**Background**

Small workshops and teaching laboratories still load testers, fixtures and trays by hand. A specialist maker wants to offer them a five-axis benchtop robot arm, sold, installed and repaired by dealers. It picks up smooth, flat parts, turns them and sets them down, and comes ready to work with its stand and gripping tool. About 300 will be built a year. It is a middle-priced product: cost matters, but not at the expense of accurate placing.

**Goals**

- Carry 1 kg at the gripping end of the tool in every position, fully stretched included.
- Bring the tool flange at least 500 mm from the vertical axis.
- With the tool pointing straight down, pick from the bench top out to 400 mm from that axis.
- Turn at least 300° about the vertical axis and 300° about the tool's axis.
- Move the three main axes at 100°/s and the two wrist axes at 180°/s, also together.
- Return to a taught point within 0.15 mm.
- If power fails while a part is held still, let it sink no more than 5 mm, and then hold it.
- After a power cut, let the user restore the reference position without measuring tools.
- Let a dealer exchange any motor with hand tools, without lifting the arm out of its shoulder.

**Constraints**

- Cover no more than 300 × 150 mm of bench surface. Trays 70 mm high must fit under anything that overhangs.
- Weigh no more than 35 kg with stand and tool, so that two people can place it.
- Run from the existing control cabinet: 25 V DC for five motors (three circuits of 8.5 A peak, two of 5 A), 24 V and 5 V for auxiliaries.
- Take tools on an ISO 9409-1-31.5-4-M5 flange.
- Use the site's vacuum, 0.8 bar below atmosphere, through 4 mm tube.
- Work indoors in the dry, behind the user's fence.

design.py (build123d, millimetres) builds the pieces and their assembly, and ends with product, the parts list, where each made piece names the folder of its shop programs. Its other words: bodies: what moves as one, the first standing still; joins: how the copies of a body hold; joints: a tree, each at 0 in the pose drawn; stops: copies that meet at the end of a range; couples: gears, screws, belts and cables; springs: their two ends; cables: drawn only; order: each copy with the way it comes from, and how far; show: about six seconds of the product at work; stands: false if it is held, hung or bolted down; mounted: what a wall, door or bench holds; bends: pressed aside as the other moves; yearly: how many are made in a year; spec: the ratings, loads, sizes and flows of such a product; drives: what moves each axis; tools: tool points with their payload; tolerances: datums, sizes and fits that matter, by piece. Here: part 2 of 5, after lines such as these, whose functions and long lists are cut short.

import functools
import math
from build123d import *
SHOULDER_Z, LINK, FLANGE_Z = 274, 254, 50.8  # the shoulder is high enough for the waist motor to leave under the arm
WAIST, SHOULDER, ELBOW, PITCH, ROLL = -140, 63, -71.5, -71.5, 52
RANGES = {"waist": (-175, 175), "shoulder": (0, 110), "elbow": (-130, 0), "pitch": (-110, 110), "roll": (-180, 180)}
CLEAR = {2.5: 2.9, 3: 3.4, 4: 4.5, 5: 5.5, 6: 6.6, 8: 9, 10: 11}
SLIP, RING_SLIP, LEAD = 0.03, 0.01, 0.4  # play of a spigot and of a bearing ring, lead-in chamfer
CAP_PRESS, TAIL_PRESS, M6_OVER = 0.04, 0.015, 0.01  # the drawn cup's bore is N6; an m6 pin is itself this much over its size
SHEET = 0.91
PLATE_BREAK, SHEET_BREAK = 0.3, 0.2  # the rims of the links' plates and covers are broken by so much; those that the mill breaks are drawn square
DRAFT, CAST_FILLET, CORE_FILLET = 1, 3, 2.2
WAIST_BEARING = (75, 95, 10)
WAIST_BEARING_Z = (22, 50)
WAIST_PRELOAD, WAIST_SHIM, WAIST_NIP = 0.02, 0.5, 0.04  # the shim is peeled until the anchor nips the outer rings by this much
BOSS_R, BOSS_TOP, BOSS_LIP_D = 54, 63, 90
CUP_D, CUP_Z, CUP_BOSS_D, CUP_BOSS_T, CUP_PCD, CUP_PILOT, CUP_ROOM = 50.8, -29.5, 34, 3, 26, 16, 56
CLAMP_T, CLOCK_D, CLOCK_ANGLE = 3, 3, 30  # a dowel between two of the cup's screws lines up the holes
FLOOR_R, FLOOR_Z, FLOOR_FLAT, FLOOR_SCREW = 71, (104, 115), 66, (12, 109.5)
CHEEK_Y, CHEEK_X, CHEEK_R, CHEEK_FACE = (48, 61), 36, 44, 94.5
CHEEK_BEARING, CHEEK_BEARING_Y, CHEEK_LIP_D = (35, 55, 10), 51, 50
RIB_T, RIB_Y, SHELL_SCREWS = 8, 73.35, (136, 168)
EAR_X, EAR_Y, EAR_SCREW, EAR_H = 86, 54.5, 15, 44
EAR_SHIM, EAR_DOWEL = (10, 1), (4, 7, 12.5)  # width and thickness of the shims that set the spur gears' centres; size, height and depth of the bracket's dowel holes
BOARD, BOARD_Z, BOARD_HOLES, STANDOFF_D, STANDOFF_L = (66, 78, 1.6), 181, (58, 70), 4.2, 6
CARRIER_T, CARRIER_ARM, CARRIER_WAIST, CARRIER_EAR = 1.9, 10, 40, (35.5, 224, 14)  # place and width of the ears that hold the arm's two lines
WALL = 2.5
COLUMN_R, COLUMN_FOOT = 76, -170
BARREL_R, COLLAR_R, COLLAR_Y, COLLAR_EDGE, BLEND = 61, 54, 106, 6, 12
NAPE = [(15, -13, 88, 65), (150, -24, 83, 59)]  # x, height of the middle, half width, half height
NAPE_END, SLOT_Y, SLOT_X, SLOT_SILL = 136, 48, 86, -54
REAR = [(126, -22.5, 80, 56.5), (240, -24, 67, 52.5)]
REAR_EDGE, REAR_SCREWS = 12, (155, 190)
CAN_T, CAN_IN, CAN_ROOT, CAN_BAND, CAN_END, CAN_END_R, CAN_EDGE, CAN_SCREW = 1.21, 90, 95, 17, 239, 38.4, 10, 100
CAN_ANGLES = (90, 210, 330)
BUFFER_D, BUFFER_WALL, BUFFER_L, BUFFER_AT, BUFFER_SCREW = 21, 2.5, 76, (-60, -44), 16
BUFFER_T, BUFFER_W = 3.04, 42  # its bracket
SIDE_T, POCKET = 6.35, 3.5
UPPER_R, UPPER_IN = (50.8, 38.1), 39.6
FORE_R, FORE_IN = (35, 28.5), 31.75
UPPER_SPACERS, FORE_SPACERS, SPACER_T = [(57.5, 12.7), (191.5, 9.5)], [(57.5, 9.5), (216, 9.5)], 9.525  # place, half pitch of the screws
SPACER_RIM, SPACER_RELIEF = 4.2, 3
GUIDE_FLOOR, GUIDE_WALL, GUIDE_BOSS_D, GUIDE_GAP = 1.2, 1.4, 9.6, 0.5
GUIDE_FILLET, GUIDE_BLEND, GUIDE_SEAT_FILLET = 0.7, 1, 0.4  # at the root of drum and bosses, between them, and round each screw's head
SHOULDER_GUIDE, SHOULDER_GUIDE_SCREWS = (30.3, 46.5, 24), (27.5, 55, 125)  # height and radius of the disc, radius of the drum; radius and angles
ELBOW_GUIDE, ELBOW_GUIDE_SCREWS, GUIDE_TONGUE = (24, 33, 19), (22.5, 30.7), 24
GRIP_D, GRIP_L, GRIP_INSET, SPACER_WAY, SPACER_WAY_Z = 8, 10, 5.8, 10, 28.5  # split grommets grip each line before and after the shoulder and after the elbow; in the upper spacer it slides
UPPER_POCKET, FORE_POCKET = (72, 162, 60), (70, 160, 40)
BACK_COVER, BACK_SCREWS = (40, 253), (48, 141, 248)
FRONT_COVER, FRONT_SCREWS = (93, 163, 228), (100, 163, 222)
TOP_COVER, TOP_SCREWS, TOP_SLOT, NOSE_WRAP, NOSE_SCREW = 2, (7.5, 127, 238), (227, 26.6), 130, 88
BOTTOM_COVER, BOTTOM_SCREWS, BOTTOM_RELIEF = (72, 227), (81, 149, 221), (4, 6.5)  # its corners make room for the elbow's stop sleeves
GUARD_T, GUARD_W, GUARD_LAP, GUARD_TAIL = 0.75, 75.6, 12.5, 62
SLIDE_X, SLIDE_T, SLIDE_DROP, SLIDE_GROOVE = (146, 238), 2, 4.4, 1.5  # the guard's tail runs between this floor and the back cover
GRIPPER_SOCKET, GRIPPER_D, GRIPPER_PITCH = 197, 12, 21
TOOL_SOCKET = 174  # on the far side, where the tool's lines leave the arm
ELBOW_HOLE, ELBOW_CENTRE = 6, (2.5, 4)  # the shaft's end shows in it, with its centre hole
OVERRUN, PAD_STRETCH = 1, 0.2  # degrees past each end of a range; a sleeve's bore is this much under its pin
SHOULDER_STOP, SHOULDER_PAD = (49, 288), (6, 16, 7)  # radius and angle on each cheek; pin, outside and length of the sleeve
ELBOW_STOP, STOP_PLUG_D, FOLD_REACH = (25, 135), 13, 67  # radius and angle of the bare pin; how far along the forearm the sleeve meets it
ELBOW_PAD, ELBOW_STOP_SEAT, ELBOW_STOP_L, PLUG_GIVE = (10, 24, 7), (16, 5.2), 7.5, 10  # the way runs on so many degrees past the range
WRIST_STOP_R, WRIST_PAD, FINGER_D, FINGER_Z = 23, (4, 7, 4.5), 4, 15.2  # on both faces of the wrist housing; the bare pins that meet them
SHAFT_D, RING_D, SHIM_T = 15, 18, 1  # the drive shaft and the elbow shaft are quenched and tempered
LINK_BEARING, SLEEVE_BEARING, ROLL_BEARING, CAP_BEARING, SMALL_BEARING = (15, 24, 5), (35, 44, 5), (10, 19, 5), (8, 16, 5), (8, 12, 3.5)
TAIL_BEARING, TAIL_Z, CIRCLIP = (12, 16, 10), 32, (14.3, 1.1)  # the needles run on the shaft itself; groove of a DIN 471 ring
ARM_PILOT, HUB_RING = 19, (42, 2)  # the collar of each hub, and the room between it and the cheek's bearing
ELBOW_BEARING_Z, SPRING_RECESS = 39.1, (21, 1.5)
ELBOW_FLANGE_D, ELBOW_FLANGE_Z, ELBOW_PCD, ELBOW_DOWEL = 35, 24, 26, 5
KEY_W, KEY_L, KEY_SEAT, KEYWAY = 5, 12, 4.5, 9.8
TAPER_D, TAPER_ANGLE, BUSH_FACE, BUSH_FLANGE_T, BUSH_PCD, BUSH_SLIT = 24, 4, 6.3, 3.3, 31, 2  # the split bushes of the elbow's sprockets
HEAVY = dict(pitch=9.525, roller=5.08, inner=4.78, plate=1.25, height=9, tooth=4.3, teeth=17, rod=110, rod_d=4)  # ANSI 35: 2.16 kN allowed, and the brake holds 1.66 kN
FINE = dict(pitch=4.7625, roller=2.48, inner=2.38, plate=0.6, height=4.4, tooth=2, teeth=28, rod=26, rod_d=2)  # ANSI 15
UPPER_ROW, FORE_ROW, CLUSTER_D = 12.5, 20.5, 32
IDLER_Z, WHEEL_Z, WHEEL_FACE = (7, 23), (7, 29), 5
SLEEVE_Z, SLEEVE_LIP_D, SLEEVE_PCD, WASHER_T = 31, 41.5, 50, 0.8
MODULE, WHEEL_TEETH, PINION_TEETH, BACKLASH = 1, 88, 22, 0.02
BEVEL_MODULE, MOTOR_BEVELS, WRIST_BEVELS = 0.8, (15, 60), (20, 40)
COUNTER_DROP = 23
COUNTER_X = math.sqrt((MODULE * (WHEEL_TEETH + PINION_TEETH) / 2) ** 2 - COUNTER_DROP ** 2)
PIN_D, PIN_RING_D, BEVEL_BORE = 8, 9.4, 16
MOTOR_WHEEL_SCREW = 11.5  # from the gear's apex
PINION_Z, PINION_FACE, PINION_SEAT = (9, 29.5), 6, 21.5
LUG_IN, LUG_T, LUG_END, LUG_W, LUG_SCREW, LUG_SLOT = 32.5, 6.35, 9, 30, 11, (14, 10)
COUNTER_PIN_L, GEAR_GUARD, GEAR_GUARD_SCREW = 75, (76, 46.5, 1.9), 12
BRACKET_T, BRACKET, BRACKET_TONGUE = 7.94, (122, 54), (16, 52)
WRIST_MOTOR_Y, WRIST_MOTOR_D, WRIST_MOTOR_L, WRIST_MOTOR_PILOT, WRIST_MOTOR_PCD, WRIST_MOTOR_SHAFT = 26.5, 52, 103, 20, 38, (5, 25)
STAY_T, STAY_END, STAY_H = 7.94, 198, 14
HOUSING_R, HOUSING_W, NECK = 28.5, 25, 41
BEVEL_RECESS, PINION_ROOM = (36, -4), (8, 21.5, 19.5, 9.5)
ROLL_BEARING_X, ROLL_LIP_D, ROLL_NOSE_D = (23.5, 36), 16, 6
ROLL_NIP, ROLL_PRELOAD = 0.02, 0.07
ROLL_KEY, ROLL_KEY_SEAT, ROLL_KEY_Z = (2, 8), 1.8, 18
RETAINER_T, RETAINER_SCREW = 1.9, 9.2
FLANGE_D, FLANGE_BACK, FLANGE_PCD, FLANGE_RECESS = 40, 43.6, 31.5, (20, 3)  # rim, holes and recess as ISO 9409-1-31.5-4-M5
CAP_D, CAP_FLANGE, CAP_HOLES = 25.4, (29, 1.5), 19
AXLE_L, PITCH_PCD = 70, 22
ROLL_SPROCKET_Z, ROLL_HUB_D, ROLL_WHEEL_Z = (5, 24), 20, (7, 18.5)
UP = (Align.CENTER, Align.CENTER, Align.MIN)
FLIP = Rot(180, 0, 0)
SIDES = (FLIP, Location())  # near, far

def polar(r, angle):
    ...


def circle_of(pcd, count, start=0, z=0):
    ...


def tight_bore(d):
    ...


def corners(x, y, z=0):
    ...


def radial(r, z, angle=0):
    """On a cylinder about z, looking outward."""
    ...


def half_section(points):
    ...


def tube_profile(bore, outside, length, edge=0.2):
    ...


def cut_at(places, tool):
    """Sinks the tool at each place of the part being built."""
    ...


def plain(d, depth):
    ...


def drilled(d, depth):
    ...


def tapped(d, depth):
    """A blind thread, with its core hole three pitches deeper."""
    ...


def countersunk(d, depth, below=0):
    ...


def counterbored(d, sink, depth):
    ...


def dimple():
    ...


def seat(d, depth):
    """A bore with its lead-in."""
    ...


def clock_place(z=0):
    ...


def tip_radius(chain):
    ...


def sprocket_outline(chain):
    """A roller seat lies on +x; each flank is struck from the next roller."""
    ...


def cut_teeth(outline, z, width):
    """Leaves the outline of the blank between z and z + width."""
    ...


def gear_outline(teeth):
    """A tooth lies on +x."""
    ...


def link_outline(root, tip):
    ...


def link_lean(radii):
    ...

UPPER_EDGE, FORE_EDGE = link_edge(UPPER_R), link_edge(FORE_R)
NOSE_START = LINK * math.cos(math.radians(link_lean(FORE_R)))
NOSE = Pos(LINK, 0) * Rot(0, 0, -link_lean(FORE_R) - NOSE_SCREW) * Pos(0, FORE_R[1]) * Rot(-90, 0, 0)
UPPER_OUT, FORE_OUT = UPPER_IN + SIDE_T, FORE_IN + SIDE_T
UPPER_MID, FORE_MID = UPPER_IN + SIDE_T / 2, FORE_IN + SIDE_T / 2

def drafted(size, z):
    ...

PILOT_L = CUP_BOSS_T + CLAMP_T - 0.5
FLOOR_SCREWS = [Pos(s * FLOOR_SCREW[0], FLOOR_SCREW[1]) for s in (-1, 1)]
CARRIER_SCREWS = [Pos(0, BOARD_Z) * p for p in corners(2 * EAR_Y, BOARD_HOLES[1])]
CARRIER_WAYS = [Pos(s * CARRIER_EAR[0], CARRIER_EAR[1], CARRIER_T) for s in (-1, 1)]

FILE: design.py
CUP_CLAMP = tube_profile(CUP_PILOT, CUP_BOSS_D, CLAMP_T, LEAD)


def make_cup_clamp():
    with BuildPart() as part:
        revolve(half_section(CUP_CLAMP), Axis.Z)
        cut_at(circle_of(CUP_PCD, 6, 0, CLAMP_T), plain(CLEAR[4], CLAMP_T))
        cut_at([clock_place(CLAMP_T)], plain(CLOCK_D + 0.1, CLAMP_T))
    return part.part


# The near hub locates the arm, on a shim ring. The far one floats on a wave spring, which takes up the stack's tolerance and preloads the bearings with 150 N.
HUB_END, HUB_RING_Z, SPIGOT_L = CHEEK_FACE + CUP_Z, CHEEK_BEARING_Y + CHEEK_BEARING[2], 2.4
HUB_COLLAR, HUB_SEAT = HUB_RING_Z + HUB_RING[1], (CHEEK_BEARING[0] - RING_SLIP) / 2
HUB = [(0, UPPER_OUT - SPIGOT_L), ((ARM_PILOT - SLIP) / 2, UPPER_OUT - SPIGOT_L, LEAD), ((ARM_PILOT - SLIP) / 2, UPPER_OUT), (HUB_SEAT, UPPER_OUT, LEAD), (HUB_SEAT, HUB_COLLAR),
       (HUB_RING[0] / 2, HUB_COLLAR), (HUB_RING[0] / 2, HUB_END, LEAD), ((CUP_PILOT - SLIP) / 2, HUB_END), ((CUP_PILOT - SLIP) / 2, HUB_END + PILOT_L, LEAD), (0, HUB_END + PILOT_L)]


def make_shoulder_hub():
    with BuildPart() as part:
        revolve(half_section(HUB), Axis.Z)
        cut_at(circle_of(CUP_PCD, 6, 0, HUB_END), plain(CLEAR[4], HUB_END - UPPER_OUT))
        cut_at([clock_place(HUB_END)], plain(CLOCK_D, HUB_END - UPPER_OUT))
    return part.part


BUFFER_SEAT = SHOULDER_Z + BUFFER_AT[1] - BUFFER_D / 2
BUFFER_REACH = FLOOR_FLAT + BUFFER_AT[0]
BUFFER_LIP = BUFFER_REACH + 12
BUFFER_PLACES = [Pos(s * BUFFER_SCREW, BUFFER_SEAT, -BUFFER_REACH) * Rot(-90, 0, 0) for s in (-1, 1)]


def make_buffer_bracket():
    with BuildPart() as part:
        with BuildSketch(Plane.YZ) as side:
            lip, under = -BUFFER_LIP, BUFFER_SEAT - BUFFER_T
            Polygon((FLOOR_Z[0], 0), (under, 0), (under, lip), (BUFFER_SEAT, lip), (BUFFER_SEAT, BUFFER_T), (FLOOR_Z[0], BUFFER_T), align=None)
            fillet(side.vertices().sort_by_distance((under, 0))[0], BUFFER_T)
            fillet(side.vertices().sort_by_distance((BUFFER_SEAT, BUFFER_T))[0], 2 * BUFFER_T)
        extrude(amount=BUFFER_W / 2, both=True)
        cut_at([p * Pos(0, 0, BUFFER_T) for p in FLOOR_SCREWS], plain(CLEAR[4], BUFFER_T))
        cut_at(BUFFER_PLACES, plain(3, BUFFER_T))
    return part.part


def make_buffer():
    """A length of rubber hose that closes the arm's slot between the plates; the end stops are on the cheeks. The key passes through the upper holes."""
    with BuildPart() as part:
        Cylinder(BUFFER_D / 2, BUFFER_L, rotation=(0, 90, 0))
        Cylinder(BUFFER_D / 2 - BUFFER_WALL, BUFFER_L, rotation=(0, 90, 0), mode=Mode.SUBTRACT)
        cut_at([Pos(s * BUFFER_SCREW, 0, BUFFER_D / 2) for s in (-1, 1)], plain(CLEAR[3], BUFFER_D))
    return part.part


def make_board_carrier():
    """Spans the cheeks' rear edges, so that the board's sockets face the open back of the turret."""
    with BuildPart() as part:
        with BuildSketch(Plane.XY.shift_origin((0, BOARD_Z))) as plan:
            Rectangle(CARRIER_WAIST, BOARD_HOLES[1])
            with GridLocations(0, BOARD_HOLES[1], 1, 2):
                Rectangle(2 * EAR_Y + CARRIER_ARM, CARRIER_ARM)
            with Locations(*[(s * CARRIER_EAR[0], CARRIER_EAR[1] - BOARD_Z) for s in (-1, 1)]):
                Rectangle(CARRIER_EAR[2], CARRIER_EAR[2])
            fillet(plan.vertices(), 3)
        extrude(amount=CARRIER_T)
        cut_at(CARRIER_WAYS, plain(GRIP_D, CARRIER_T))
        cut_at([p * Pos(0, 0, CARRIER_T) for p in CARRIER_SCREWS], plain(CLEAR[4], CARRIER_T))
        cut_at([Pos(0, BOARD_Z) * p for p in corners(*BOARD_HOLES, CARRIER_T)], plain(STANDOFF_D, CARRIER_T))
    return part.part


def make_junction_board():
    with BuildPart() as part:
        with BuildSketch():
            Rectangle(*BOARD[:2])
        extrude(amount=BOARD[2])
        cut_at(corners(*BOARD_HOLES, BOARD[2]), plain(3.2, BOARD[2]))
    return part.part


# ================================================================ shoulder covers
def oval(row, wall=0):
    x, z, half_w, half_h = row
    with BuildSketch(Plane.YZ.offset(x)) as sketch:
        with Locations((0, z)):
            Ellipse(half_w - wall, half_h - wall)
    return sketch.sketch


@functools.cache
def shoulder_form(wall):
    """Column, shoulder barrel and nape, blended; with a wall, the room inside."""
    with BuildPart() as part:
        with BuildSketch(Plane.YZ) as crown:
            with BuildLine():
                y, r = COLLAR_Y - wall, COLLAR_R - wall
                Polyline((y, r), (y, 0), (-y, 0), (-y, r))
                ThreePointArc((-y, r), (0, BARREL_R - wall), (y, r))
            make_face()
            fillet(crown.vertices().group_by(Axis.Y)[-1], COLLAR_EDGE - wall)
        revolve(axis=Axis.Y)
        with BuildSketch(Plane.XZ):
            with BuildLine():
                Polyline((0, 20), (0, COLUMN_FOOT - 10), (COLUMN_R - wall, COLUMN_FOOT - 10), (COLUMN_R - wall, SLOT_SILL + 2))
                neck = TangentArc((COLUMN_R - wall, SLOT_SILL + 2), (40 - wall, 20), tangent=(0, 1))
                Line(neck @ 1, (0, 20))
            make_face()
        revolve(axis=Axis.Z)
        fillet(part.edges(Select.NEW), BLEND + wall)
        loft([oval(row, wall) for row in NAPE])
        fillet(part.edges(Select.NEW), BLEND + wall)
    return part.part


SEAM = 0.3


@functools.cache
def make_far_shell():
    with BuildPart() as part:
        add(shoulder_form(0))
        add(shoulder_form(WALL), mode=Mode.SUBTRACT)
        with BuildSketch(Plane.XZ.offset(-SEAM)):
            with Locations((NAPE_END, COLUMN_FOOT)):
                Rectangle(250, 250, align=(Align.MAX, Align.MIN))
        extrude(amount=-2 * COLLAR_Y, mode=Mode.INTERSECT)
        with BuildSketch(Plane.XZ):
            with Locations((SLOT_X, SLOT_SILL)):
                Rectangle(200, 150, align=(Align.MAX, Align.MIN))
        extrude(amount=-SLOT_Y, mode=Mode.SUBTRACT)
        cut_at([Pos(0, COLLAR_Y + 1) * Rot(-90, 0, 0)], plain(CAN_IN + 2 * CAN_T + 0.8, WALL + 2))
        cut_at([radial(COLUMN_R + 1, z - SHOULDER_Z, 90) for z in SHELL_SCREWS], plain(CLEAR[3], WALL + 2))
    return part.part


def make_near_shell():
    with BuildPart() as part:
        add(make_far_shell())
        mirror(about=Plane.XZ, mode=Mode.REPLACE)
    return part.part


def rear_form(wall, start=0):
    """The rear cover's outside; with a wall, the room inside. start: how far it runs on in front."""
    (x0, *a), (x1, *b) = REAR
    row = lambda x: (x, *(u + (v - u) * (x - x0) / (x1 - x0) for u, v in zip(a, b)))
    with BuildPart() as part:
        loft([oval(row(x0 - start), wall), oval(row(x1 - wall), wall)])
        fillet(part.faces().sort_by(Axis.X)[-1].edges(), REAR_EDGE - wall)
    return part.part


REAR_SLOPE = math.degrees(math.atan((REAR[1][1] - REAR[1][3] - REAR[0][1] + REAR[0][3]) / (REAR[1][0] - REAR[0][0])))
REAR_KEEL = Pos(REAR[0][0], 0, REAR[0][1] - REAR[0][3]) * Rot(0, -REAR_SLOPE, 0)  # on the cover's lowest line, z inward
REAR_PLACES = [REAR_KEEL * Pos(x - REAR[0][0], 0) * FLIP for x in REAR_SCREWS]


def make_rear_cover():
    with BuildPart() as part:
        add(rear_form(0))
        add(rear_form(WALL, 2), mode=Mode.SUBTRACT)
        cut_at([p * Pos(0, 0, 1) for p in REAR_PLACES], plain(CLEAR[3], WALL + 2))
    return part.part


def can_section(wall):
    with BuildSketch(Plane.XZ) as sketch:
        r, end = CAN_IN / 2 + CAN_T - wall, CAN_END - CAN_ROOT - wall
        Polygon((0, 0), (r, 0), (r, CAN_BAND), (CAN_END_R - wall, end), (0, end), align=None)
        fillet(sketch.vertices().group_by(Axis.Y)[-1].sort_by(Axis.X)[-1], CAN_EDGE - wall)
    return sketch.sketch


CAN_PLACES = [radial(CAN_IN / 2 + CAN_T, CAN_SCREW - CAN_ROOT, a) for a in CAN_ANGLES]


def make_motor_can():
    with BuildPart() as part:
        revolve(can_section(0), Axis.Z)
        revolve(can_section(CAN_T), Axis.Z, mode=Mode.SUBTRACT)
        cut_at(CAN_PLACES, plain(CLEAR[3], CAN_T + 1))
    return part.part


# ================================================================ wrist drives, under the rear cover
WRIST_MOTORS = [Pos(s * WRIST_MOTOR_Y, 0) for s in (-1, 1)]
LUG_PLACES = [Pos(s * (LUG_IN + LUG_T / 2), k * LUG_SCREW, BRACKET_T) for s in (-1, 1) for k in (-1, 1)]
STAY_PLACES = [Pos(0, -BRACKET_TONGUE[1] + k, 0) * FLIP for k in (4.5, 11)]
BRACKET_TOP = Pos(0, BRACKET[1] / 2, BRACKET_T / 2) * Rot(-90, 0, 0)  # y toward the shoulder
GEAR_GUARD_PLACES = [Pos(s * GEAR_GUARD_SCREW, 0) for s in (-1, 1)]
LUG_SEAT = COUNTER_PIN_L / 2 - LUG_IN + 0.1


def make_motor_bracket():
    """x across the turret, y up, z to the rear."""
    with BuildPart() as part:
        with BuildSketch() as plan:
            Rectangle(*BRACKET)
            Rectangle(*BRACKET_TONGUE, align=(Align.CENTER, Align.MAX))
            fillet(plan.vertices(), 4)
        extrude(amount=BRACKET_T)
        top = Pos(0, 0, BRACKET_T)
        cut_at([top * m for m in WRIST_MOTORS], seat(WRIST_MOTOR_PILOT, BRACKET_T))
        cut_at([top * m * p for m in WRIST_MOTORS for p in circle_of(WRIST_MOTOR_PCD, 2, 90)], plain(CLEAR[4], BRACKET_T))
        cut_at(corners(2 * EAR_Y, 2 * EAR_SCREW, BRACKET_T), plain(CLEAR[5], BRACKET_T))
        cut_at([Pos(s * EAR_Y, EAR_DOWEL[1], BRACKET_T) for s in (-1, 1)], plain(EAR_DOWEL[0], BRACKET_T))
        cut_at(LUG_PLACES, countersunk(3, BRACKET_T))
        cut_at(STAY_PLACES, plain(CLEAR[3], BRACKET_T))
        cut_at([BRACKET_TOP * p for p in GEAR_GUARD_PLACES], tapped(3, 7))
    return part.part


def make_bracket_shim():
    """Ground to suit, until the spur gears have 0.04 of backlash."""
    with BuildPart() as part:
        with BuildSketch():
            RectangleRounded(EAR_SHIM[0], EAR_H - 2, 1)
            with Locations((0, -EAR_SCREW), (0, EAR_SCREW)):
                Circle(CLEAR[5] / 2, mode=Mode.SUBTRACT)
            with Locations((0, EAR_DOWEL[1])):
                Circle(CLEAR[4] / 2, mode=Mode.SUBTRACT)
        extrude(amount=EAR_SHIM[1])
    return part.part


def make_gear_guard():
    """A roof over the bevels and the spur mesh, under the arm's slot. The chains stay open to a finger, so the arm works behind a fence."""
    width, length, thickness = GEAR_GUARD
    with BuildPart() as part:
        with BuildSketch():
            with Locations((0, (length - BRACKET_T) / 2)):
                RectangleRounded(width, length, 3)
            with Locations(*GEAR_GUARD_PLACES):
                Circle(CLEAR[3] / 2, mode=Mode.SUBTRACT)
        extrude(amount=thickness)
    return part.part


def make_counter_lug():
    """Carries one end of the pin that the bevel wheels run on; the pin is the origin, and the motor's pinion passes through the slot."""
    reach = EAR_X - COUNTER_X
    half = [(-LUG_END, LUG_END - 2), (reach / 2, LUG_W / 2), (reach, LUG_W / 2)]
    with BuildPart() as part:
        with BuildSketch() as plan:
            Polygon(*[(x, -y) for x, y in half], *half[::-1], align=None)
            fillet(plan.vertices().filter_by_position(Axis.X, -LUG_END, reach - 1), LUG_END - 2)
            with Locations((LUG_SLOT[0], 0)):
                SlotOverall(reach, LUG_SLOT[1], align=(Align.MIN, Align.CENTER), mode=Mode.SUBTRACT)
        extrude(amount=LUG_T)
        cut_at([FLIP], seat(tight_bore(PIN_D), LUG_SEAT))  # the step keeps the pin from walking out
        cut_at([FLIP], plain(6, LUG_T))
        cut_at([Pos(reach, k * LUG_SCREW, LUG_T / 2) * Rot(0, 90, 0) for k in (-1, 1)], tapped(3, 9))
    return part.part


STAY_START = EAR_X + BRACKET_T
STAY_FRAME = Location(Plane((0, STAY_T / 2, 0), x_dir=(1, 0, 0), z_dir=(0, -1, 0)))


def make_cover_stay():
    """Drawn from the side, about the shoulder axis; its lower edge lies in the rear cover."""
    keel = lambda x: tuple((STAY_FRAME.inverse() * REAR_KEEL * Pos(x - REAR[0][0], 0, WALL + 0.1)).position)[:2]
    low, top = -COUNTER_DROP - BRACKET_TONGUE[1], -COUNTER_DROP - BRACKET_TONGUE[1] + STAY_H + 2
    with BuildPart() as part:
        with BuildSketch():
            Polygon((STAY_START, low), keel(REAR[0][0] + 4), keel(STAY_END), (keel(STAY_END)[0], top), (STAY_START, top), align=None)
        extrude(amount=STAY_T)
        cut_at([STAY_FRAME.inverse() * p * Pos(0, 0, -WALL) for p in REAR_PLACES], tapped(3, 7))
        cut_at([Pos(STAY_START, p.position.Y - COUNTER_DROP, STAY_T / 2) * Rot(0, -90, 0) for p in STAY_PLACES], tapped(3, 9))
    return part.part


def bearing_pair(bearing, z0, z1):
    """The bore of a hub that holds a bearing in each end, from z1 back to z0."""
    bore, outside, width = bearing
    r, lip = tight_bore(outside) / 2, outside / 2 - (outside - bore) / 5
    return [(r, z1, 0.3), (r, z1 - width), (lip, z1 - width), (lip, z0 + width), (r, z0 + width), (r, z0, 0.3)]


def sprocket_rim(chain, row, hub_r):
    tip, half = tip_radius(chain) + 0.03, chain["tooth"] / 2
    return [(hub_r, row - half), (tip, row - half), (tip, row + half), (hub_r, row + half)]


PINION_R, WHEEL_R = MODULE * (PINION_TEETH / 2 + 1), MODULE * (WHEEL_TEETH / 2 + 1)
PINION = [((BEVEL_BORE - SLIP) / 2, PINION_Z[0], LEAD), ((BEVEL_BORE - SLIP) / 2, PINION_SEAT), (9.4, PINION_SEAT), (9.4, PINION_Z[1] - PINION_FACE),
          (PINION_R, PINION_Z[1] - PINION_FACE), (PINION_R, PINION_Z[1]), *bearing_pair(SMALL_BEARING, *PINION_Z)]
PINION_DIMPLE = radial((BEVEL_BORE - SLIP) / 2, WRIST_MOTOR_Y - MOTOR_WHEEL_SCREW)


def make_wrist_pinion():
    with BuildPart() as part:
        revolve(half_section(PINION), Axis.Z)
        cut_teeth(gear_outline(PINION_TEETH), PINION_Z[1] - PINION_FACE, PINION_FACE)
        cut_at([PINION_DIMPLE], dimple())
    return part.part


WHEEL = [(CLUSTER_D / 2, WHEEL_Z[0], LEAD), *sprocket_rim(FINE, UPPER_ROW, CLUSTER_D / 2), (CLUSTER_D / 2, WHEEL_Z[1] - WHEEL_FACE),
         (WHEEL_R, WHEEL_Z[1] - WHEEL_FACE), (WHEEL_R, WHEEL_Z[1]), *bearing_pair(LINK_BEARING, *WHEEL_Z)]
WHEEL_WINDOWS = (59, 6, 20)  # circle, count, size


def make_wrist_wheel():
    """Spur wheel and sprocket in one, free on the elbow's drive shaft."""
    with BuildPart() as part:
        revolve(half_section(WHEEL), Axis.Z)
        cut_at(circle_of(*WHEEL_WINDOWS[:2], 0, WHEEL_Z[1]), plain(WHEEL_WINDOWS[2], WHEEL_FACE))
        cut_teeth(gear_outline(WHEEL_TEETH), WHEEL_Z[1] - WHEEL_FACE, WHEEL_FACE)
        cut_teeth(sprocket_outline(FINE), UPPER_ROW - FINE["tooth"] / 2, FINE["tooth"])
    return part.part


# ================================================================ shafts and sprockets in the links
def key_seat(floor=KEY_SEAT, width=KEY_W, length=KEY_L, z=0):
    with BuildSketch(Plane.YZ.offset(floor)) as sketch:
        with Locations((0, z)):
            SlotCenterToCenter(length, width, rotation=90)
    return sketch.sketch


TAIL_END, SLEEVE_SEAT, TAIL_BORE = TAIL_Z + TAIL_BEARING[2], (SLEEVE_BEARING[0] - RING_SLIP) / 2, (TAIL_BEARING[1] - TAIL_PRESS) / 2
TAIL_SEAT, TAIL_NECK, CIRCLIP_Z = (TAIL_BEARING[0] - RING_SLIP) / 2, TAIL_Z - 0.4, (-WHEEL_Z[1] - CIRCLIP[1], -WHEEL_Z[1])
DRIVE_SHAFT = [(0, -TAIL_END), (TAIL_SEAT, -TAIL_END, 0.8), (TAIL_SEAT, -TAIL_NECK), (SHAFT_D / 2, -TAIL_NECK, LEAD),
               (SHAFT_D / 2, CIRCLIP_Z[0]), (CIRCLIP[0] / 2, CIRCLIP_Z[0]), (CIRCLIP[0] / 2, CIRCLIP_Z[1]), (SHAFT_D / 2, CIRCLIP_Z[1]),
               (SHAFT_D / 2, WHEEL_Z[1]), (RING_D / 2, WHEEL_Z[1]), (RING_D / 2, SLEEVE_Z), (18.5, SLEEVE_Z, LEAD), (18.5, UPPER_IN), (SLEEVE_SEAT, UPPER_IN),
               (SLEEVE_SEAT, UPPER_OUT, LEAD), (ARM_PILOT / 2, UPPER_OUT, LEAD), (ARM_PILOT / 2, UPPER_OUT - SPIGOT_L - 1), (0, UPPER_OUT - SPIGOT_L - 1)]


def make_drive_shaft():
    """Takes the elbow's drive from the far gear to the middle of the upper arm."""
    with BuildPart() as part:
        revolve(half_section(DRIVE_SHAFT), Axis.Z)
        cut_at(circle_of(CUP_PCD, 6, 0, UPPER_OUT), plain(4, UPPER_OUT - SLEEVE_Z))
        cut_at([clock_place(UPPER_OUT)], drilled(CLOCK_D + 0.1, 7))
        extrude(key_seat(), KEY_W, mode=Mode.SUBTRACT)
    return part.part


# The flange's spigot and the hub's end 0.75 apart in the near plate, so that the screws grip the plate even when it is rolled 0.25 thin.
FLANGE_END = TAIL_END + 0.8
SHOULDER_FLANGE = [(TAIL_BORE, SLEEVE_Z, LEAD), (CHEEK_BEARING[0] / 2, SLEEVE_Z, LEAD), (CHEEK_BEARING[0] / 2, UPPER_IN, LEAD), ((ARM_PILOT - SLIP) / 2, UPPER_IN), ((ARM_PILOT - SLIP) / 2, FLANGE_END, LEAD),
                   (6.5, FLANGE_END), (6.5, TAIL_END), (TAIL_BORE, TAIL_END)]
FLANGE_CLOCK = Rot(0, 0, 180) * clock_place()


def make_shoulder_flange():
    """The nut ring of the near hub, doweled to the plate; it carries the drive shaft's tail."""
    with BuildPart() as part:
        revolve(half_section(SHOULDER_FLANGE), Axis.Z)
        cut_at(circle_of(CUP_PCD, 6, 0, UPPER_IN), plain(4, UPPER_IN - SLEEVE_Z))
        cut_at([FLANGE_CLOCK * Pos(0, 0, UPPER_IN)], plain(CLOCK_D, UPPER_IN - SLEEVE_Z))
    return part.part


ELBOW_END = ELBOW_BEARING_Z + LINK_BEARING[2]
ELBOW_SHAFT = [(0, -ELBOW_END), (SHAFT_D / 2, -ELBOW_END, LEAD), (SHAFT_D / 2, IDLER_Z[1]), (RING_D / 2, IDLER_Z[1]), (RING_D / 2, ELBOW_FLANGE_Z), (ELBOW_FLANGE_D / 2, ELBOW_FLANGE_Z, LEAD),
               (ELBOW_FLANGE_D / 2, FORE_IN, LEAD), (SHAFT_D / 2, FORE_IN), (SHAFT_D / 2, ELBOW_END, LEAD), (0, ELBOW_END)]


def make_elbow_shaft():
    with BuildPart() as part:
        revolve(half_section(ELBOW_SHAFT), Axis.Z)
        cut_at(circle_of(ELBOW_PCD, 4, 45, FORE_IN), plain(4, FORE_IN - ELBOW_FLANGE_Z))
        cut_at(circle_of(ELBOW_PCD, 2, 0, FORE_IN), plain(ELBOW_DOWEL, FORE_IN - ELBOW_FLANGE_Z))
        cut_at([side * Pos(0, 0, ELBOW_END) for side in SIDES], drilled(*ELBOW_CENTRE))
        extrude(key_seat(), KEY_W, mode=Mode.SUBTRACT)
    return part.part


SHAFT_BORE, SPROCKET_HUB_R, SPROCKET_BACK = SHAFT_D + SLIP, 19.5, -HEAVY["tooth"] / 2


def taper_at(z):
    return TAPER_D / 2 - (z - SPROCKET_BACK) * math.tan(math.radians(TAPER_ANGLE)), z


ELBOW_SPROCKET = [(*taper_at(SPROCKET_BACK), 0.3), *sprocket_rim(HEAVY, 0, SPROCKET_HUB_R)[1:], (SPROCKET_HUB_R, BUSH_FACE, LEAD), (*taper_at(BUSH_FACE), 0.3)]
SPROCKET_BUSH = [(SHAFT_BORE / 2, -WHEEL_Z[0], 0.3), (RING_D / 2, -WHEEL_Z[0]), (RING_D / 2, -BUSH_FACE), (SPROCKET_HUB_R, -BUSH_FACE, LEAD), (SPROCKET_HUB_R, BUSH_FLANGE_T - BUSH_FACE, LEAD),
                 taper_at(BUSH_FLANGE_T - BUSH_FACE), (*taper_at(BUSH_FACE), 0.3), (RING_D / 2, BUSH_FACE), (RING_D / 2, WHEEL_Z[0]), (SHAFT_BORE / 2, WHEEL_Z[0], 0.3)]
BUSH_SCREWS, JACK_HOLES = ([p * FLIP for p in circle_of(BUSH_PCD, count, start, -BUSH_FACE)] for count, start in ((6, 30), (2, 60)))


def make_elbow_sprocket():
    with BuildPart() as part:
        revolve(half_section(ELBOW_SPROCKET), Axis.Z)
        cut_teeth(sprocket_outline(HEAVY), SPROCKET_BACK, HEAVY["tooth"])
        cut_at(BUSH_SCREWS, plain(3, 2 * BUSH_FACE))
    return part.part


def make_sprocket_bush():
    """Slides over shaft and key by hand, and spaces the bearings beside it. Six screws at 1.3 N m draw the sprocket up its taper, and friction then holds 60 N m; two of them jack it off again."""
    with BuildPart() as part:
        revolve(half_section(SPROCKET_BUSH), Axis.Z)
        cut_at(BUSH_SCREWS, countersunk(3, BUSH_FLANGE_T))
        cut_at(JACK_HOLES, plain(3, BUSH_FLANGE_T))
        Box(KEYWAY, KEY_W, 2 * WHEEL_Z[0], align=(Align.MIN, Align.CENTER, Align.CENTER), mode=Mode.SUBTRACT)
        Box(SPROCKET_HUB_R, BUSH_SLIT, 2 * WHEEL_Z[0], align=(Align.MAX, Align.CENTER, Align.CENTER), mode=Mode.SUBTRACT)
    return part.part


IDLER = [(CLUSTER_D / 2, IDLER_Z[0], LEAD), *sprocket_rim(FINE, UPPER_ROW, CLUSTER_D / 2), *sprocket_rim(FINE, FORE_ROW, CLUSTER_D / 2), (CLUSTER_D / 2, IDLER_Z[1], LEAD), *bearing_pair(LINK_BEARING, *IDLER_Z)]


def make_idler_sprocket():
    with BuildPart() as part:
        revolve(half_section(IDLER), Axis.Z)
        for row in (UPPER_ROW, FORE_ROW):
            cut_teeth(sprocket_outline(FINE), row - FINE["tooth"] / 2, FINE["tooth"])
    return part.part

CAP_IN = FORE_IN - CAP_FLANGE[1]
WAIST_SPAN, ROLL_SPAN = WAIST_BEARING_Z[1] - WAIST_BEARING_Z[0] - WAIST_BEARING[2], ROLL_BEARING_X[1] - ROLL_BEARING_X[0] - ROLL_BEARING[2]
# Distance rings: bore, outside, length. Those beside the gears on the counter pin and the wrist axle are faced to suit, for 0.04 of backlash in the bevels.
# Those inside them are ground to the hub's lips, so that a press bears on a solid stack of rings and never on the balls.
RINGS = {
    "Waist spacer": (BOSS_LIP_D, WAIST_BEARING[1] - 0.1, WAIST_SPAN),
    "Spindle spacer": (WAIST_BEARING[0] + 0.1, 80, WAIST_SPAN - WAIST_PRELOAD),
    "Wheel spacer": (SHAFT_D + 0.1, RING_D, WHEEL_Z[1] - WHEEL_Z[0] - 2 * LINK_BEARING[2]),
    "Idler spacer": (SHAFT_D + 0.1, RING_D, IDLER_Z[1] - IDLER_Z[0] - 2 * LINK_BEARING[2]),
    "Elbow spacer": (SHAFT_D + 0.1, RING_D, FORE_IN - IDLER_Z[1]),
    "Short pin spacer": (PIN_D + 0.1, PIN_RING_D + 0.4, LUG_IN - PINION_Z[1]),
    "Long pin spacer": (PIN_D + 0.1, PIN_RING_D + 0.4, 2 * PINION_Z[0]),
    "Pinion spacer": (PIN_D + 0.1, PIN_RING_D + 0.4, PINION_Z[1] - PINION_Z[0] - 2 * SMALL_BEARING[2]),
    "Mesh spacer": (PIN_D + 0.1, PIN_RING_D + 1, ROLL_SPROCKET_Z[0] + BEVEL_RECESS[1]),
    "Sprocket spacer": (PIN_D + 0.1, PIN_RING_D + 1, ROLL_SPROCKET_Z[1] - ROLL_SPROCKET_Z[0] - 2 * CAP_BEARING[2]),
    "Axle spacer": (PIN_D + 0.1, PIN_RING_D + 1, CAP_IN - ROLL_SPROCKET_Z[1]),
    "Roll spacer": (16.5, ROLL_BEARING[1] - 0.1, ROLL_SPAN),
    "Roll shaft spacer": (ROLL_BEARING[0] + 0.1, 12.4, ROLL_SPAN - ROLL_PRELOAD),
}
# A ring that is shut in between two bearings has a collar, which centres it within 0.2 until its shaft comes: diameter and width.
RING_COLLARS = {"Spindle spacer": (BOSS_LIP_D - 0.4, 4), "Wheel spacer": (20, 4), "Idler spacer": (20, 4), "Roll shaft spacer": (16.1, 4), "Sprocket spacer": (12.4, 4)}


def ring_profile(name):
    bore, outside, length = RINGS[name]
    if name not in RING_COLLARS:
        return [(bore / 2, 0), (outside / 2, 0), (outside / 2, length), (bore / 2, length)]
    d, width = RING_COLLARS[name]
    low, high = (length - width) / 2, (length + width) / 2
    return [(bore / 2, 0, 0.3), (outside / 2, 0), (outside / 2, low), (d / 2, low, 0.3), (d / 2, high, 0.3), (outside / 2, high), (outside / 2, length), (bore / 2, length, 0.3)]


def make_ring(name):
    with BuildPart() as part:
        revolve(half_section(ring_profile(name)), Axis.Z)
    return part.part


# ================================================================ links; a side plate's inner face is z = 0
def edge_screws(edge, places, y):
    return [edge * Pos(x, y) for x in places]


def side_pocket(x0, x1, width):
    with BuildSketch() as sketch:
        with Locations(((x0 + x1) / 2, 0)):
            RectangleRounded(x1 - x0, width, 8)
    return sketch.sketch


PLUG_AT = polar(ELBOW_STOP[0], ELBOW_STOP[1] - RANGES["elbow"][1] - OVERRUN - 2 * math.degrees(math.asin((ELBOW_PAD[0] + STOP_PLUG_D) / 4 / ELBOW_STOP[0])))
FOLD_STOP = (Rot(0, 0, RANGES["elbow"][0] - OVERRUN) * FLIP * FORE_EDGE * Pos(FOLD_REACH, 0, ELBOW_PAD[1] / 2)).position
ELBOW_PINS = [polar(*ELBOW_STOP), (FOLD_STOP.X, FOLD_STOP.Y)]  # from the elbow's axis
ELBOW_STOP_PIN = [(0, -ELBOW_STOP_L), (ELBOW_PAD[0] / 2, -ELBOW_STOP_L, LEAD), (ELBOW_PAD[0] / 2, 0), ((ELBOW_STOP_SEAT[0] + CAP_PRESS) / 2, 0), ((ELBOW_STOP_SEAT[0] + CAP_PRESS) / 2, ELBOW_STOP_SEAT[1], LEAD), (0, ELBOW_STOP_SEAT[1])]


def make_elbow_stop_pin():
    with BuildPart() as part:
        revolve(half_section(ELBOW_STOP_PIN), Axis.Z)
    return part.part


def elbow_way(side):
    """The bare pin's way in a forearm plate; it ends in the keyhole that grips the plug."""
    with BuildSketch() as sketch:
        add(stop_way(ELBOW_STOP, ELBOW_PAD[0], "elbow", side, PLUG_GIVE))
        with Locations((PLUG_AT[0], side * PLUG_AT[1])):
            Circle((STOP_PLUG_D - PAD_STRETCH) / 2)
    return sketch.sketch


def stop_way(stop, pin_d, joint, side, past, rim=0):
    """Where a stop's pin or sleeve runs in the plate that turns past it, to so many degrees past the range; with a rim, the way is open out to that radius."""
    (r, angle), (low, high), d = stop, RANGES[joint], pin_d + 0.6
    spare = past - math.degrees(0.3 / r)
    first, sweep = angle - high - spare, high - low + 2 * spare
    start = first if side > 0 else -first - sweep
    with BuildSketch() as sketch:
        SlotArc(Edge.make_three_point_arc(*(polar(r, start + f * sweep) for f in (0, 0.5, 1))), d)
        if rim:
            ends = [Vector(polar(r, a)) + Vector(polar(d / 2, a + k * 90)) for a, k in ((start, -1), (start + sweep, 1))]
            outer = [p + Vector(polar(rim - r, a)) for p, a in zip(ends, (start, start + sweep))]
            with BuildLine():
                Polyline(outer[0], ends[0], polar(r, start))
                CenterArc((0, 0), r, start, sweep)
                Polyline(polar(r, start + sweep), ends[1], outer[1])
                ThreePointArc(outer[1], polar(rim, start + sweep / 2), outer[0])
            make_face()
    return sketch.sketch


def slide_groove(side):
    with BuildSketch() as sketch:
        with Locations(Rot(0, 0, -side * link_lean(UPPER_R)) * Pos(sum(SLIDE_X) / 2, side * (UPPER_R[0] - SLIDE_DROP - SLIDE_T / 2))):
            SlotCenterToCenter(SLIDE_X[1] - SLIDE_X[0], SLIDE_T)
    return sketch.sketch


SHOULDER_GUIDE_HOLES = [polar(SHOULDER_GUIDE_SCREWS[0], angle) for angle in SHOULDER_GUIDE_SCREWS[1:]]
ELBOW_GUIDE_HOLES = [(x, 0) for x in ELBOW_GUIDE_SCREWS]


def upper_side(side):
    """What the upper arm's two plates share; side is 1 for the far one."""
    back, front = (Location(), FLIP)[::side]
    with BuildPart() as part:
        extrude(link_outline(*UPPER_R), SIDE_T)
        extrude(stop_way(SHOULDER_STOP, SHOULDER_PAD[1], "shoulder", side, OVERRUN, 70), SIDE_T, dir=(0, 0, 1), mode=Mode.SUBTRACT)
        extrude(slide_groove(side), SLIDE_GROOVE, mode=Mode.SUBTRACT)
        extrude(side_pocket(*UPPER_POCKET), POCKET, mode=Mode.SUBTRACT)
        cut_at([Pos(x, s * y, SIDE_T) for x, y in UPPER_SPACERS for s in (-1, 1)], countersunk(4, SIDE_T))
        elbow = Pos(LINK, 0) * FLIP
        cut_at([elbow], seat(tight_bore(LINK_BEARING[1]), ELBOW_END - UPPER_IN))
        cut_at([elbow], plain(21, ELBOW_END - UPPER_IN + 0.5))
        cut_at([elbow], plain(ELBOW_HOLE, SIDE_T))
        cut_at([Pos(LINK + x, side * y) * FLIP for x, y in ELBOW_PINS], seat(*ELBOW_STOP_SEAT))
        cut_at([Pos(x, side * y) * FLIP for x, y in SHOULDER_GUIDE_HOLES], plain(3, SIDE_T))
        middle = Pos(0, 0, SIDE_T / 2)
        cut_at(edge_screws(middle * back * UPPER_EDGE, BACK_SCREWS, 0) + edge_screws(middle * front * UPPER_EDGE, FRONT_SCREWS, 0), tapped(2.5, 6))
    return part.part


def make_upper_near_plate():
    with BuildPart() as part:
        add(upper_side(-1))
        cut_at([FLIP, Pos(0, 0, SIDE_T)], seat(ARM_PILOT, SIDE_T))
        cut_at(circle_of(CUP_PCD, 6, 0, SIDE_T), plain(CLEAR[4], SIDE_T))
        cut_at([clock_place(SIDE_T), FLANGE_CLOCK * Pos(0, 0, SIDE_T)], plain(CLOCK_D + 0.1, SIDE_T))
    return part.part


SLEEVE_PLACES = [p * FLIP for p in circle_of(SLEEVE_PCD, 2, 90)]  # two screws and washers keep the sleeve bearing against its lip


def make_upper_far_plate():
    with BuildPart() as part:
        add(upper_side(1))
        cut_at([FLIP], seat(tight_bore(SLEEVE_BEARING[1]), SLEEVE_BEARING[2]))
        cut_at([FLIP], plain(SLEEVE_LIP_D, SIDE_T))
        cut_at(SLEEVE_PLACES, plain(3, SIDE_T))
    return part.part


def fore_side(side):
    """What the forearm's two plates share; the root is let in by the guard's thickness."""
    top, bottom = (Location(), FLIP)[::side]
    lean, root = link_lean(FORE_R), FORE_R[0] - GUARD_T
    edge = [Vector(x, y).rotate(Axis.Z, -lean) for x, y in ((0, root), (GUARD_LAP + 0.5, root), (GUARD_LAP + 5, FORE_R[0]), (NOSE_START, FORE_R[0]))]
    lower = [Vector(p.X, -p.Y) for p in edge]
    with BuildPart() as part:
        with BuildSketch():
            with BuildLine():
                Polyline(*edge)
                ThreePointArc(edge[-1], (LINK + FORE_R[1], 0), lower[-1])
                Polyline(*lower)
                ThreePointArc(lower[0], (-root, 0), edge[0])
            make_face()
        extrude(amount=SIDE_T, dir=(0, 0, 1))
        extrude(side_pocket(*FORE_POCKET), POCKET, mode=Mode.SUBTRACT)
        extrude(elbow_way(side), SIDE_T, dir=(0, 0, 1), mode=Mode.SUBTRACT)
        cut_at([Pos(x, s * y, SIDE_T) for x, y in FORE_SPACERS for s in (-1, 1)], countersunk(4, SIDE_T))
        cut_at([FLIP], seat(SHAFT_BORE, SIDE_T))
        cut_at([Pos(x, y) * FLIP for x, y in ELBOW_GUIDE_HOLES], plain(3, SIDE_T))
        cut_at([Pos(LINK, 0) * FLIP], seat(CAP_D, SIDE_T))
        middle = Pos(0, 0, SIDE_T / 2)
        cut_at(edge_screws(middle * top * FORE_EDGE, TOP_SCREWS[1:], 0) + edge_screws(middle * bottom * FORE_EDGE, BOTTOM_SCREWS, 0) + [middle * top * NOSE], tapped(2.5, 6))
        cut_at([middle * top * FORE_EDGE * Pos(TOP_SCREWS[0], 0, -GUARD_T)], tapped(2.5, 6))
    return part.part


GRIPPER_PLACE, TOOL_PLACE = (Pos(x, 0, SIDE_T) * Rot(0, 0, 45) for x in (GRIPPER_SOCKET, TOOL_SOCKET))
GRIPPER_SCREWS = circle_of(GRIPPER_PITCH, 2)


def socket_holes(place):
    cut_at([place], plain(GRIPPER_D + 0.3, SIDE_T))
    cut_at([place * p for p in GRIPPER_SCREWS], plain(2.5, SIDE_T))


def make_fore_near_plate():
    with BuildPart() as part:
        add(fore_side(-1))
        cut_at([Pos(0, 0, SIDE_T)], plain(*SPRING_RECESS))
        socket_holes(GRIPPER_PLACE)
    return part.part


OUTLET_PLACE = Pos(GRIPPER_SOCKET, 0, SIDE_T)


def make_fore_far_plate():
    with BuildPart() as part:
        add(fore_side(1))
        cut_at(circle_of(ELBOW_PCD, 4, 45, SIDE_T), countersunk(4, SIDE_T))
        cut_at(circle_of(ELBOW_PCD, 2, 0, SIDE_T), plain(ELBOW_DOWEL, SIDE_T))  # two dowels carry the elbow's torque; reamed together with the shaft's flange
        cut_at([OUTLET_PLACE], plain(10, SIDE_T))  # air outlet
        socket_holes(TOOL_PLACE)
    return part.part


def spacer_block(half_length, half_pitch, way_d, way_z):
    """x along the joint axes; the two bores are the ways for air tube and gripper cable."""
    with BuildPart() as part:
        Box(2 * half_length, 2 * (half_pitch + SPACER_RIM), SPACER_T)
        cut_at([Rot(0, s * 90, 0) * Pos(0, k * half_pitch, half_length) for s in (-1, 1) for k in (-1, 1)], tapped(4, 11))
        cut_at([Pos(s * way_z, 0, SPACER_T / 2) for s in (-1, 1)], plain(way_d, SPACER_T))
    return part.part


def make_shoulder_spacer():
    return spacer_block(UPPER_IN, UPPER_SPACERS[0][1], GRIP_D, UPPER_IN - GRIP_INSET)


def make_upper_spacer():
    """Its edges are taken back, so that the folded forearm meets its stop alone."""
    with BuildPart() as part:
        add(spacer_block(UPPER_IN, UPPER_SPACERS[1][1], SPACER_WAY, SPACER_WAY_Z))
        chamfer(part.edges().filter_by(Axis.X).group_by(Axis.Z)[-1], SPACER_RELIEF)
    return part.part


FINGER_PLACE = Pos(-FINGER_Z, 0, SPACER_T / 2)


def make_fore_spacer():
    """The one at the wrist holds the pin that ends the pitch."""
    with BuildPart() as part:
        add(spacer_block(FORE_IN, FORE_SPACERS[0][1], GRIP_D, FORE_IN - GRIP_INSET))
        cut_at([FINGER_PLACE], plain(tight_bore(FINGER_D), SPACER_T))
    return part.part


def line_guide(sizes, holes, plate, tongue=0):
    """Its two hollow bosses stand on a link's plate, and its drum stops short of it."""
    z, disc_r, drum_r = sizes
    floor, height, bore_r, boss_r = z + GUIDE_FLOOR, plate - z, drum_r - GUIDE_WALL, GUIDE_BOSS_D / 2
    rim = plate - GUIDE_GAP
    with BuildPart() as part:
        with BuildSketch(Plane.XY.offset(z)):
            Circle(disc_r)
            if tongue:
                with Locations(holes[-1]):
                    Circle(tongue / 2)
        extrude(amount=GUIDE_FLOOR)
        with BuildSketch(Plane.XY.offset(floor)) as walls:
            with Locations(Rot(0, 0, 180)):
                Circle(drum_r)
            with Locations(*holes):
                Circle(boss_r)
            fillet(walls.vertices(), GUIDE_BLEND)
        extrude(amount=rim - floor, taper=DRAFT)
        fillet(part.edges(Select.LAST).group_by(Axis.Z)[0], GUIDE_FILLET)
        with Locations(*[(x, y, rim) for x, y in holes]):
            Cylinder(boss_r - GUIDE_GAP, GUIDE_GAP, align=UP)
        with BuildSketch(Plane.XZ):
            with BuildLine():
                Polyline((bore_r + GUIDE_FLOOR, z), (0, z), (0, rim), (drafted(bore_r, -height), rim), (bore_r, floor))
                RadiusArc((bore_r, floor), (bore_r + GUIDE_FLOOR, z), -GUIDE_FLOOR)
            make_face()
        revolve(axis=Axis.Z, mode=Mode.SUBTRACT)
        with Locations(*[(x, y, z) for x, y in holes]):
            Cone(boss_r - GUIDE_WALL, drafted(boss_r - GUIDE_WALL, height), height - GUIDE_WALL, align=UP, mode=Mode.SUBTRACT)
        fillet(part.edges(Select.LAST).group_by(Axis.Z)[-1], GUIDE_SEAT_FILLET)
        cut_at([Pos(x, y, plate) for x, y in holes], plain(CLEAR[3], GUIDE_WALL))
    return part.part


def make_shoulder_guide():
    with BuildPart() as part:
        add(line_guide(SHOULDER_GUIDE, SHOULDER_GUIDE_HOLES, UPPER_IN))
        cut_at(circle_of(SLEEVE_PCD, 2, 90, UPPER_IN), plain(12, 3))  # room for the sleeve bearing's screws
    return part.part


def make_elbow_guide():
    return line_guide(ELBOW_GUIDE, ELBOW_GUIDE_HOLES, FORE_IN, GUIDE_TONGUE)


def cover_plan(x0, x1, half_width, screws, mid, notch=None):
    with BuildSketch() as plan:
        with Locations((x0, 0)):
            Rectangle(x1 - x0, 2 * half_width, align=(Align.MIN, Align.CENTER))
        if notch:
            with Locations((notch[0], 0)):
                RectangleRounded(LINK, notch[1], 2, align=(Align.MIN, Align.CENTER), mode=Mode.SUBTRACT)
        with Locations(*[(x, s * mid) for x in screws for s in (-1, 1)]):
            Circle(CLEAR[2.5] / 2, mode=Mode.SUBTRACT)
    return plan.sketch


def make_back_cover():
    with BuildPart() as part:
        extrude(cover_plan(*BACK_COVER, UPPER_OUT, BACK_SCREWS, UPPER_MID), SHEET)
    return part.part


def make_front_cover():
    """Notched for the folded forearm."""
    with BuildPart() as part:
        extrude(cover_plan(FRONT_COVER[0], FRONT_COVER[2], UPPER_OUT, FRONT_SCREWS, UPPER_MID, (FRONT_COVER[1], 2 * UPPER_IN)), SHEET)
    return part.part


def make_bottom_cover():
    with BuildPart() as part:
        with BuildSketch():
            add(cover_plan(*BOTTOM_COVER, FORE_OUT, BOTTOM_SCREWS, FORE_MID))
            with Locations(*[(BOTTOM_COVER[0], s * FORE_OUT) for s in (-1, 1)]):
                RectangleRounded(2 * BOTTOM_RELIEF[0], 2 * BOTTOM_RELIEF[1], 1, mode=Mode.SUBTRACT)
        extrude(amount=SHEET)
    return part.part


def make_top_cover():
    """Two fingers roll round the nose, one each side of the wrist housing."""
    with BuildPart() as part:
        extrude(cover_plan(TOP_COVER, NOSE_START, FORE_OUT, TOP_SCREWS, FORE_MID, TOP_SLOT), SHEET)
        revolve(part.faces().group_by(Axis.X)[-1], Axis((NOSE_START, 0, -FORE_R[1]), (0, 1, 0)), NOSE_WRAP)
        outside = [part.faces().filter_by(Plane.XY).sort_by(Axis.Z)[-1], *part.faces().filter_by(GeomType.CYLINDER).group_by(SortBy.AREA)[-1]]
        edges = [edge for face in outside for edge in face.outer_wire().edges()]
        chamfer([edge for edge in edges if edges.count(edge) == 1], SHEET_BREAK)
        cut_at([FORE_EDGE.inverse() * NOSE * Pos(0, s * FORE_MID, 1) for s in (-1, 1)], plain(CLEAR[2.5], 2))
    return part.part


GUARD_WRAP = link_lean(FORE_R) - link_lean(UPPER_R) - ELBOW


def make_elbow_guard():
    """A springy strip, flat when free and drawn as it lies. It is held under the top cover's end and winds on and off the forearm's root; its tail never leaves the slide."""
    root = FORE_R[0] - GUARD_T
    with BuildPart() as part:
        extrude(cover_plan(0, GUARD_LAP, GUARD_W / 2, TOP_SCREWS[:1], FORE_MID), GUARD_T)
        revolve(part.faces().sort_by(Axis.X)[0], Axis((0, 0, -root), (0, -1, 0)), GUARD_WRAP)
        extrude(part.faces().filter_by(GeomType.PLANE).sort_by(Axis.X)[0], GUARD_TAIL)
    return part.part


def make_guard_slide():
    """Keeps the guard's tail off the chains."""
    with BuildPart() as part:
        with BuildSketch():
            with Locations((sum(SLIDE_X) / 2, 0)):
                RectangleRounded(SLIDE_X[1] - SLIDE_X[0], 2 * (UPPER_IN + SLIDE_GROOVE - 0.1), 1)
        extrude(amount=SLIDE_T)
    return part.part


# ================================================================ wrist
# The cap's seat closes by 0.015 as it is pressed into its plate, and then is still a slip fit: the bearing is tight on the axle alone, and its outer ring is set in retaining compound.
CAP_SEAT = CAP_BEARING[1] + SLIP
PITCH_CAP = [(1.5, FORE_OUT), (1.5, CAP_IN + CAP_BEARING[2] + 0.7), (6.75, CAP_IN + CAP_BEARING[2] + 0.7), (6.75, CAP_IN + CAP_BEARING[2]), (CAP_SEAT / 2, CAP_IN + CAP_BEARING[2]), (CAP_SEAT / 2, CAP_IN, 0.3),
             (CAP_FLANGE[0] / 2, CAP_IN), (CAP_FLANGE[0] / 2, FORE_IN), ((CAP_D + CAP_PRESS) / 2, FORE_IN), ((CAP_D + CAP_PRESS) / 2, FORE_OUT, LEAD)]


def make_pitch_cap():
    with BuildPart() as part:
        revolve(half_section(PITCH_CAP), Axis.Z)
        cut_at(circle_of(CAP_HOLES, 2, 0, FORE_OUT), drilled(2, 1.2))
    return part.part


NECK_END = NECK - ROLL_NIP
NECK_FACE = Pos(NECK_END, 0) * Rot(0, 90, 0)
ROLL_RATIO, FINGER_ANGLE = WRIST_BEVELS[0] / WRIST_BEVELS[1], math.degrees(math.asin((FINGER_D + WRIST_PAD[1]) / 2 / WRIST_STOP_R))
# Both fingers point to the rear at mid travel: the pitch's stands in the forearm, the roll's turns with the roll sprocket.
WRIST_STOPS = [side * Pos(*polar(WRIST_STOP_R, s * (180 - swing - FINGER_ANGLE)), HOUSING_W / 2)
               for side, swing in zip(SIDES, ((RANGES["roll"][1] + OVERRUN) * ROLL_RATIO, RANGES["pitch"][1] + OVERRUN)) for s in (-1, 1)]
RETAINER_PLACES = [Pos(s * RETAINER_SCREW, s * RETAINER_SCREW) for s in (-1, 1)]


def pinion_room():
    x0, x1, width, floor = PINION_ROOM
    with BuildSketch(Plane.XY.offset(floor)) as sketch:
        with Locations(((x0 + x1) / 2, 0)):
            RectangleRounded(x1 - x0, width, 4.1)
    return sketch.sketch


def make_wrist_housing():
    near = Pos(0, 0, -HOUSING_W / 2) * FLIP
    x0, x1, *_ = PINION_ROOM
    with BuildPart() as part:
        with BuildSketch() as plan:
            Circle(HOUSING_R)
            Rectangle(NECK_END, HOUSING_W, align=(Align.MIN, Align.CENTER))
            fillet(plan.vertices().filter_by_position(Axis.X, 1, NECK - 1), 6.5)
        extrude(amount=HOUSING_W / 2, both=True)
        cut_at([near], plain(BEVEL_RECESS[0], HOUSING_W / 2 + BEVEL_RECESS[1]))
        extrude(pinion_room(), -HOUSING_W, mode=Mode.SUBTRACT)
        cut_at([Pos(0, 0, HOUSING_W / 2)], seat(tight_bore(PIN_D), HOUSING_W))
        cut_at(circle_of(PITCH_PCD, 3, 60, HOUSING_W / 2), tapped(3, 6.5))
        cut_at(WRIST_STOPS, drilled(tight_bore(WRIST_PAD[0]), 8.5))
        cut_at([NECK_FACE], seat(ROLL_BEARING[1], NECK_END - ROLL_BEARING_X[0]))
        cut_at([NECK_FACE], plain(ROLL_LIP_D, NECK - x1 + 2))
        cut_at([NECK_FACE * p for p in RETAINER_PLACES], tapped(2.5, 7))
        cut_at([Pos(-HOUSING_R, 0) * Rot(0, -90, 0)], plain(6, HOUSING_R + x0))  # the pinion screw's way in
    return part.part


def make_roll_retainer():
    with BuildPart() as part:
        with BuildSketch():
            RectangleRounded(HOUSING_W, HOUSING_W, 1)
            Circle(ROLL_LIP_D / 2, mode=Mode.SUBTRACT)
        extrude(amount=RETAINER_T)
        cut_at([p * Pos(0, 0, RETAINER_T) for p in RETAINER_PLACES], countersunk(2.5, RETAINER_T))
    return part.part


# The nose's step ends short of the inner ring, so that the end screw clamps pinion, rings and spacer against the shoulder.
ROLL_TIP, NOSE_THREAD, ROLL_STEP = 12.7, 5.6, ROLL_BEARING_X[0] + 0.5
ROLL_SHAFT = [(0, ROLL_TIP), ((ROLL_NOSE_D - RING_SLIP) / 2, ROLL_TIP, 0.3), ((ROLL_NOSE_D - RING_SLIP) / 2, ROLL_STEP), ((ROLL_BEARING[0] - RING_SLIP) / 2, ROLL_STEP, LEAD), ((ROLL_BEARING[0] - RING_SLIP) / 2, NECK), (6.2, NECK),
              (6.2, FLANGE_BACK), (FLANGE_D / 2, FLANGE_BACK, LEAD), (FLANGE_D / 2, FLANGE_Z, LEAD), (FLANGE_RECESS[0] / 2, FLANGE_Z, LEAD), (FLANGE_RECESS[0] / 2, FLANGE_Z - FLANGE_RECESS[1]), (0, FLANGE_Z - FLANGE_RECESS[1])]
ROLL_MESH = 180 / WRIST_BEVELS[0]


def nose_seat():
    return key_seat(ROLL_KEY_SEAT, ROLL_KEY[0], ROLL_KEY[1] - ROLL_KEY[0], ROLL_KEY_Z)


def make_roll_shaft():
    with BuildPart() as part:
        revolve(half_section(ROLL_SHAFT), Axis.Z)
        cut_at(circle_of(FLANGE_PCD, 4, 45, FLANGE_Z) + circle_of(FLANGE_PCD, 1, 90, FLANGE_Z), plain(5, FLANGE_Z - FLANGE_BACK))  # four threads and the dowel hole
        cut_at([Pos(0, 0, ROLL_TIP) * FLIP], tapped(2.5, NOSE_THREAD))
        extrude(nose_seat(), ROLL_KEY[0], mode=Mode.SUBTRACT)
    return part.part


PITCH_FACE = FORE_ROW + FINE["tooth"] / 2 + 0.5
PITCH_SPROCKET = [((PIN_D + SLIP) / 2, HOUSING_W / 2, 0.3), (CLUSTER_D / 2, HOUSING_W / 2, LEAD), *sprocket_rim(FINE, FORE_ROW, CLUSTER_D / 2), (CLUSTER_D / 2, PITCH_FACE), (5.2, PITCH_FACE), (5.2, CAP_IN), ((PIN_D + SLIP) / 2, CAP_IN)]


def make_pitch_sprocket():
    with BuildPart() as part:
        revolve(half_section(PITCH_SPROCKET), Axis.Z)
        cut_teeth(sprocket_outline(FINE), FORE_ROW - FINE["tooth"] / 2, FINE["tooth"])
        cut_at(circle_of(PITCH_PCD, 3, 60, PITCH_FACE), counterbored(3, 3, PITCH_FACE - HOUSING_W / 2))
    return part.part


ROLL_SPROCKET = [((ROLL_HUB_D - SLIP) / 2, ROLL_SPROCKET_Z[0], LEAD), ((ROLL_HUB_D - SLIP) / 2, ROLL_WHEEL_Z[1]), (12, ROLL_WHEEL_Z[1]), *sprocket_rim(FINE, FORE_ROW, 12), (12, ROLL_SPROCKET_Z[1], LEAD),
                 *bearing_pair(CAP_BEARING, *ROLL_SPROCKET_Z)]
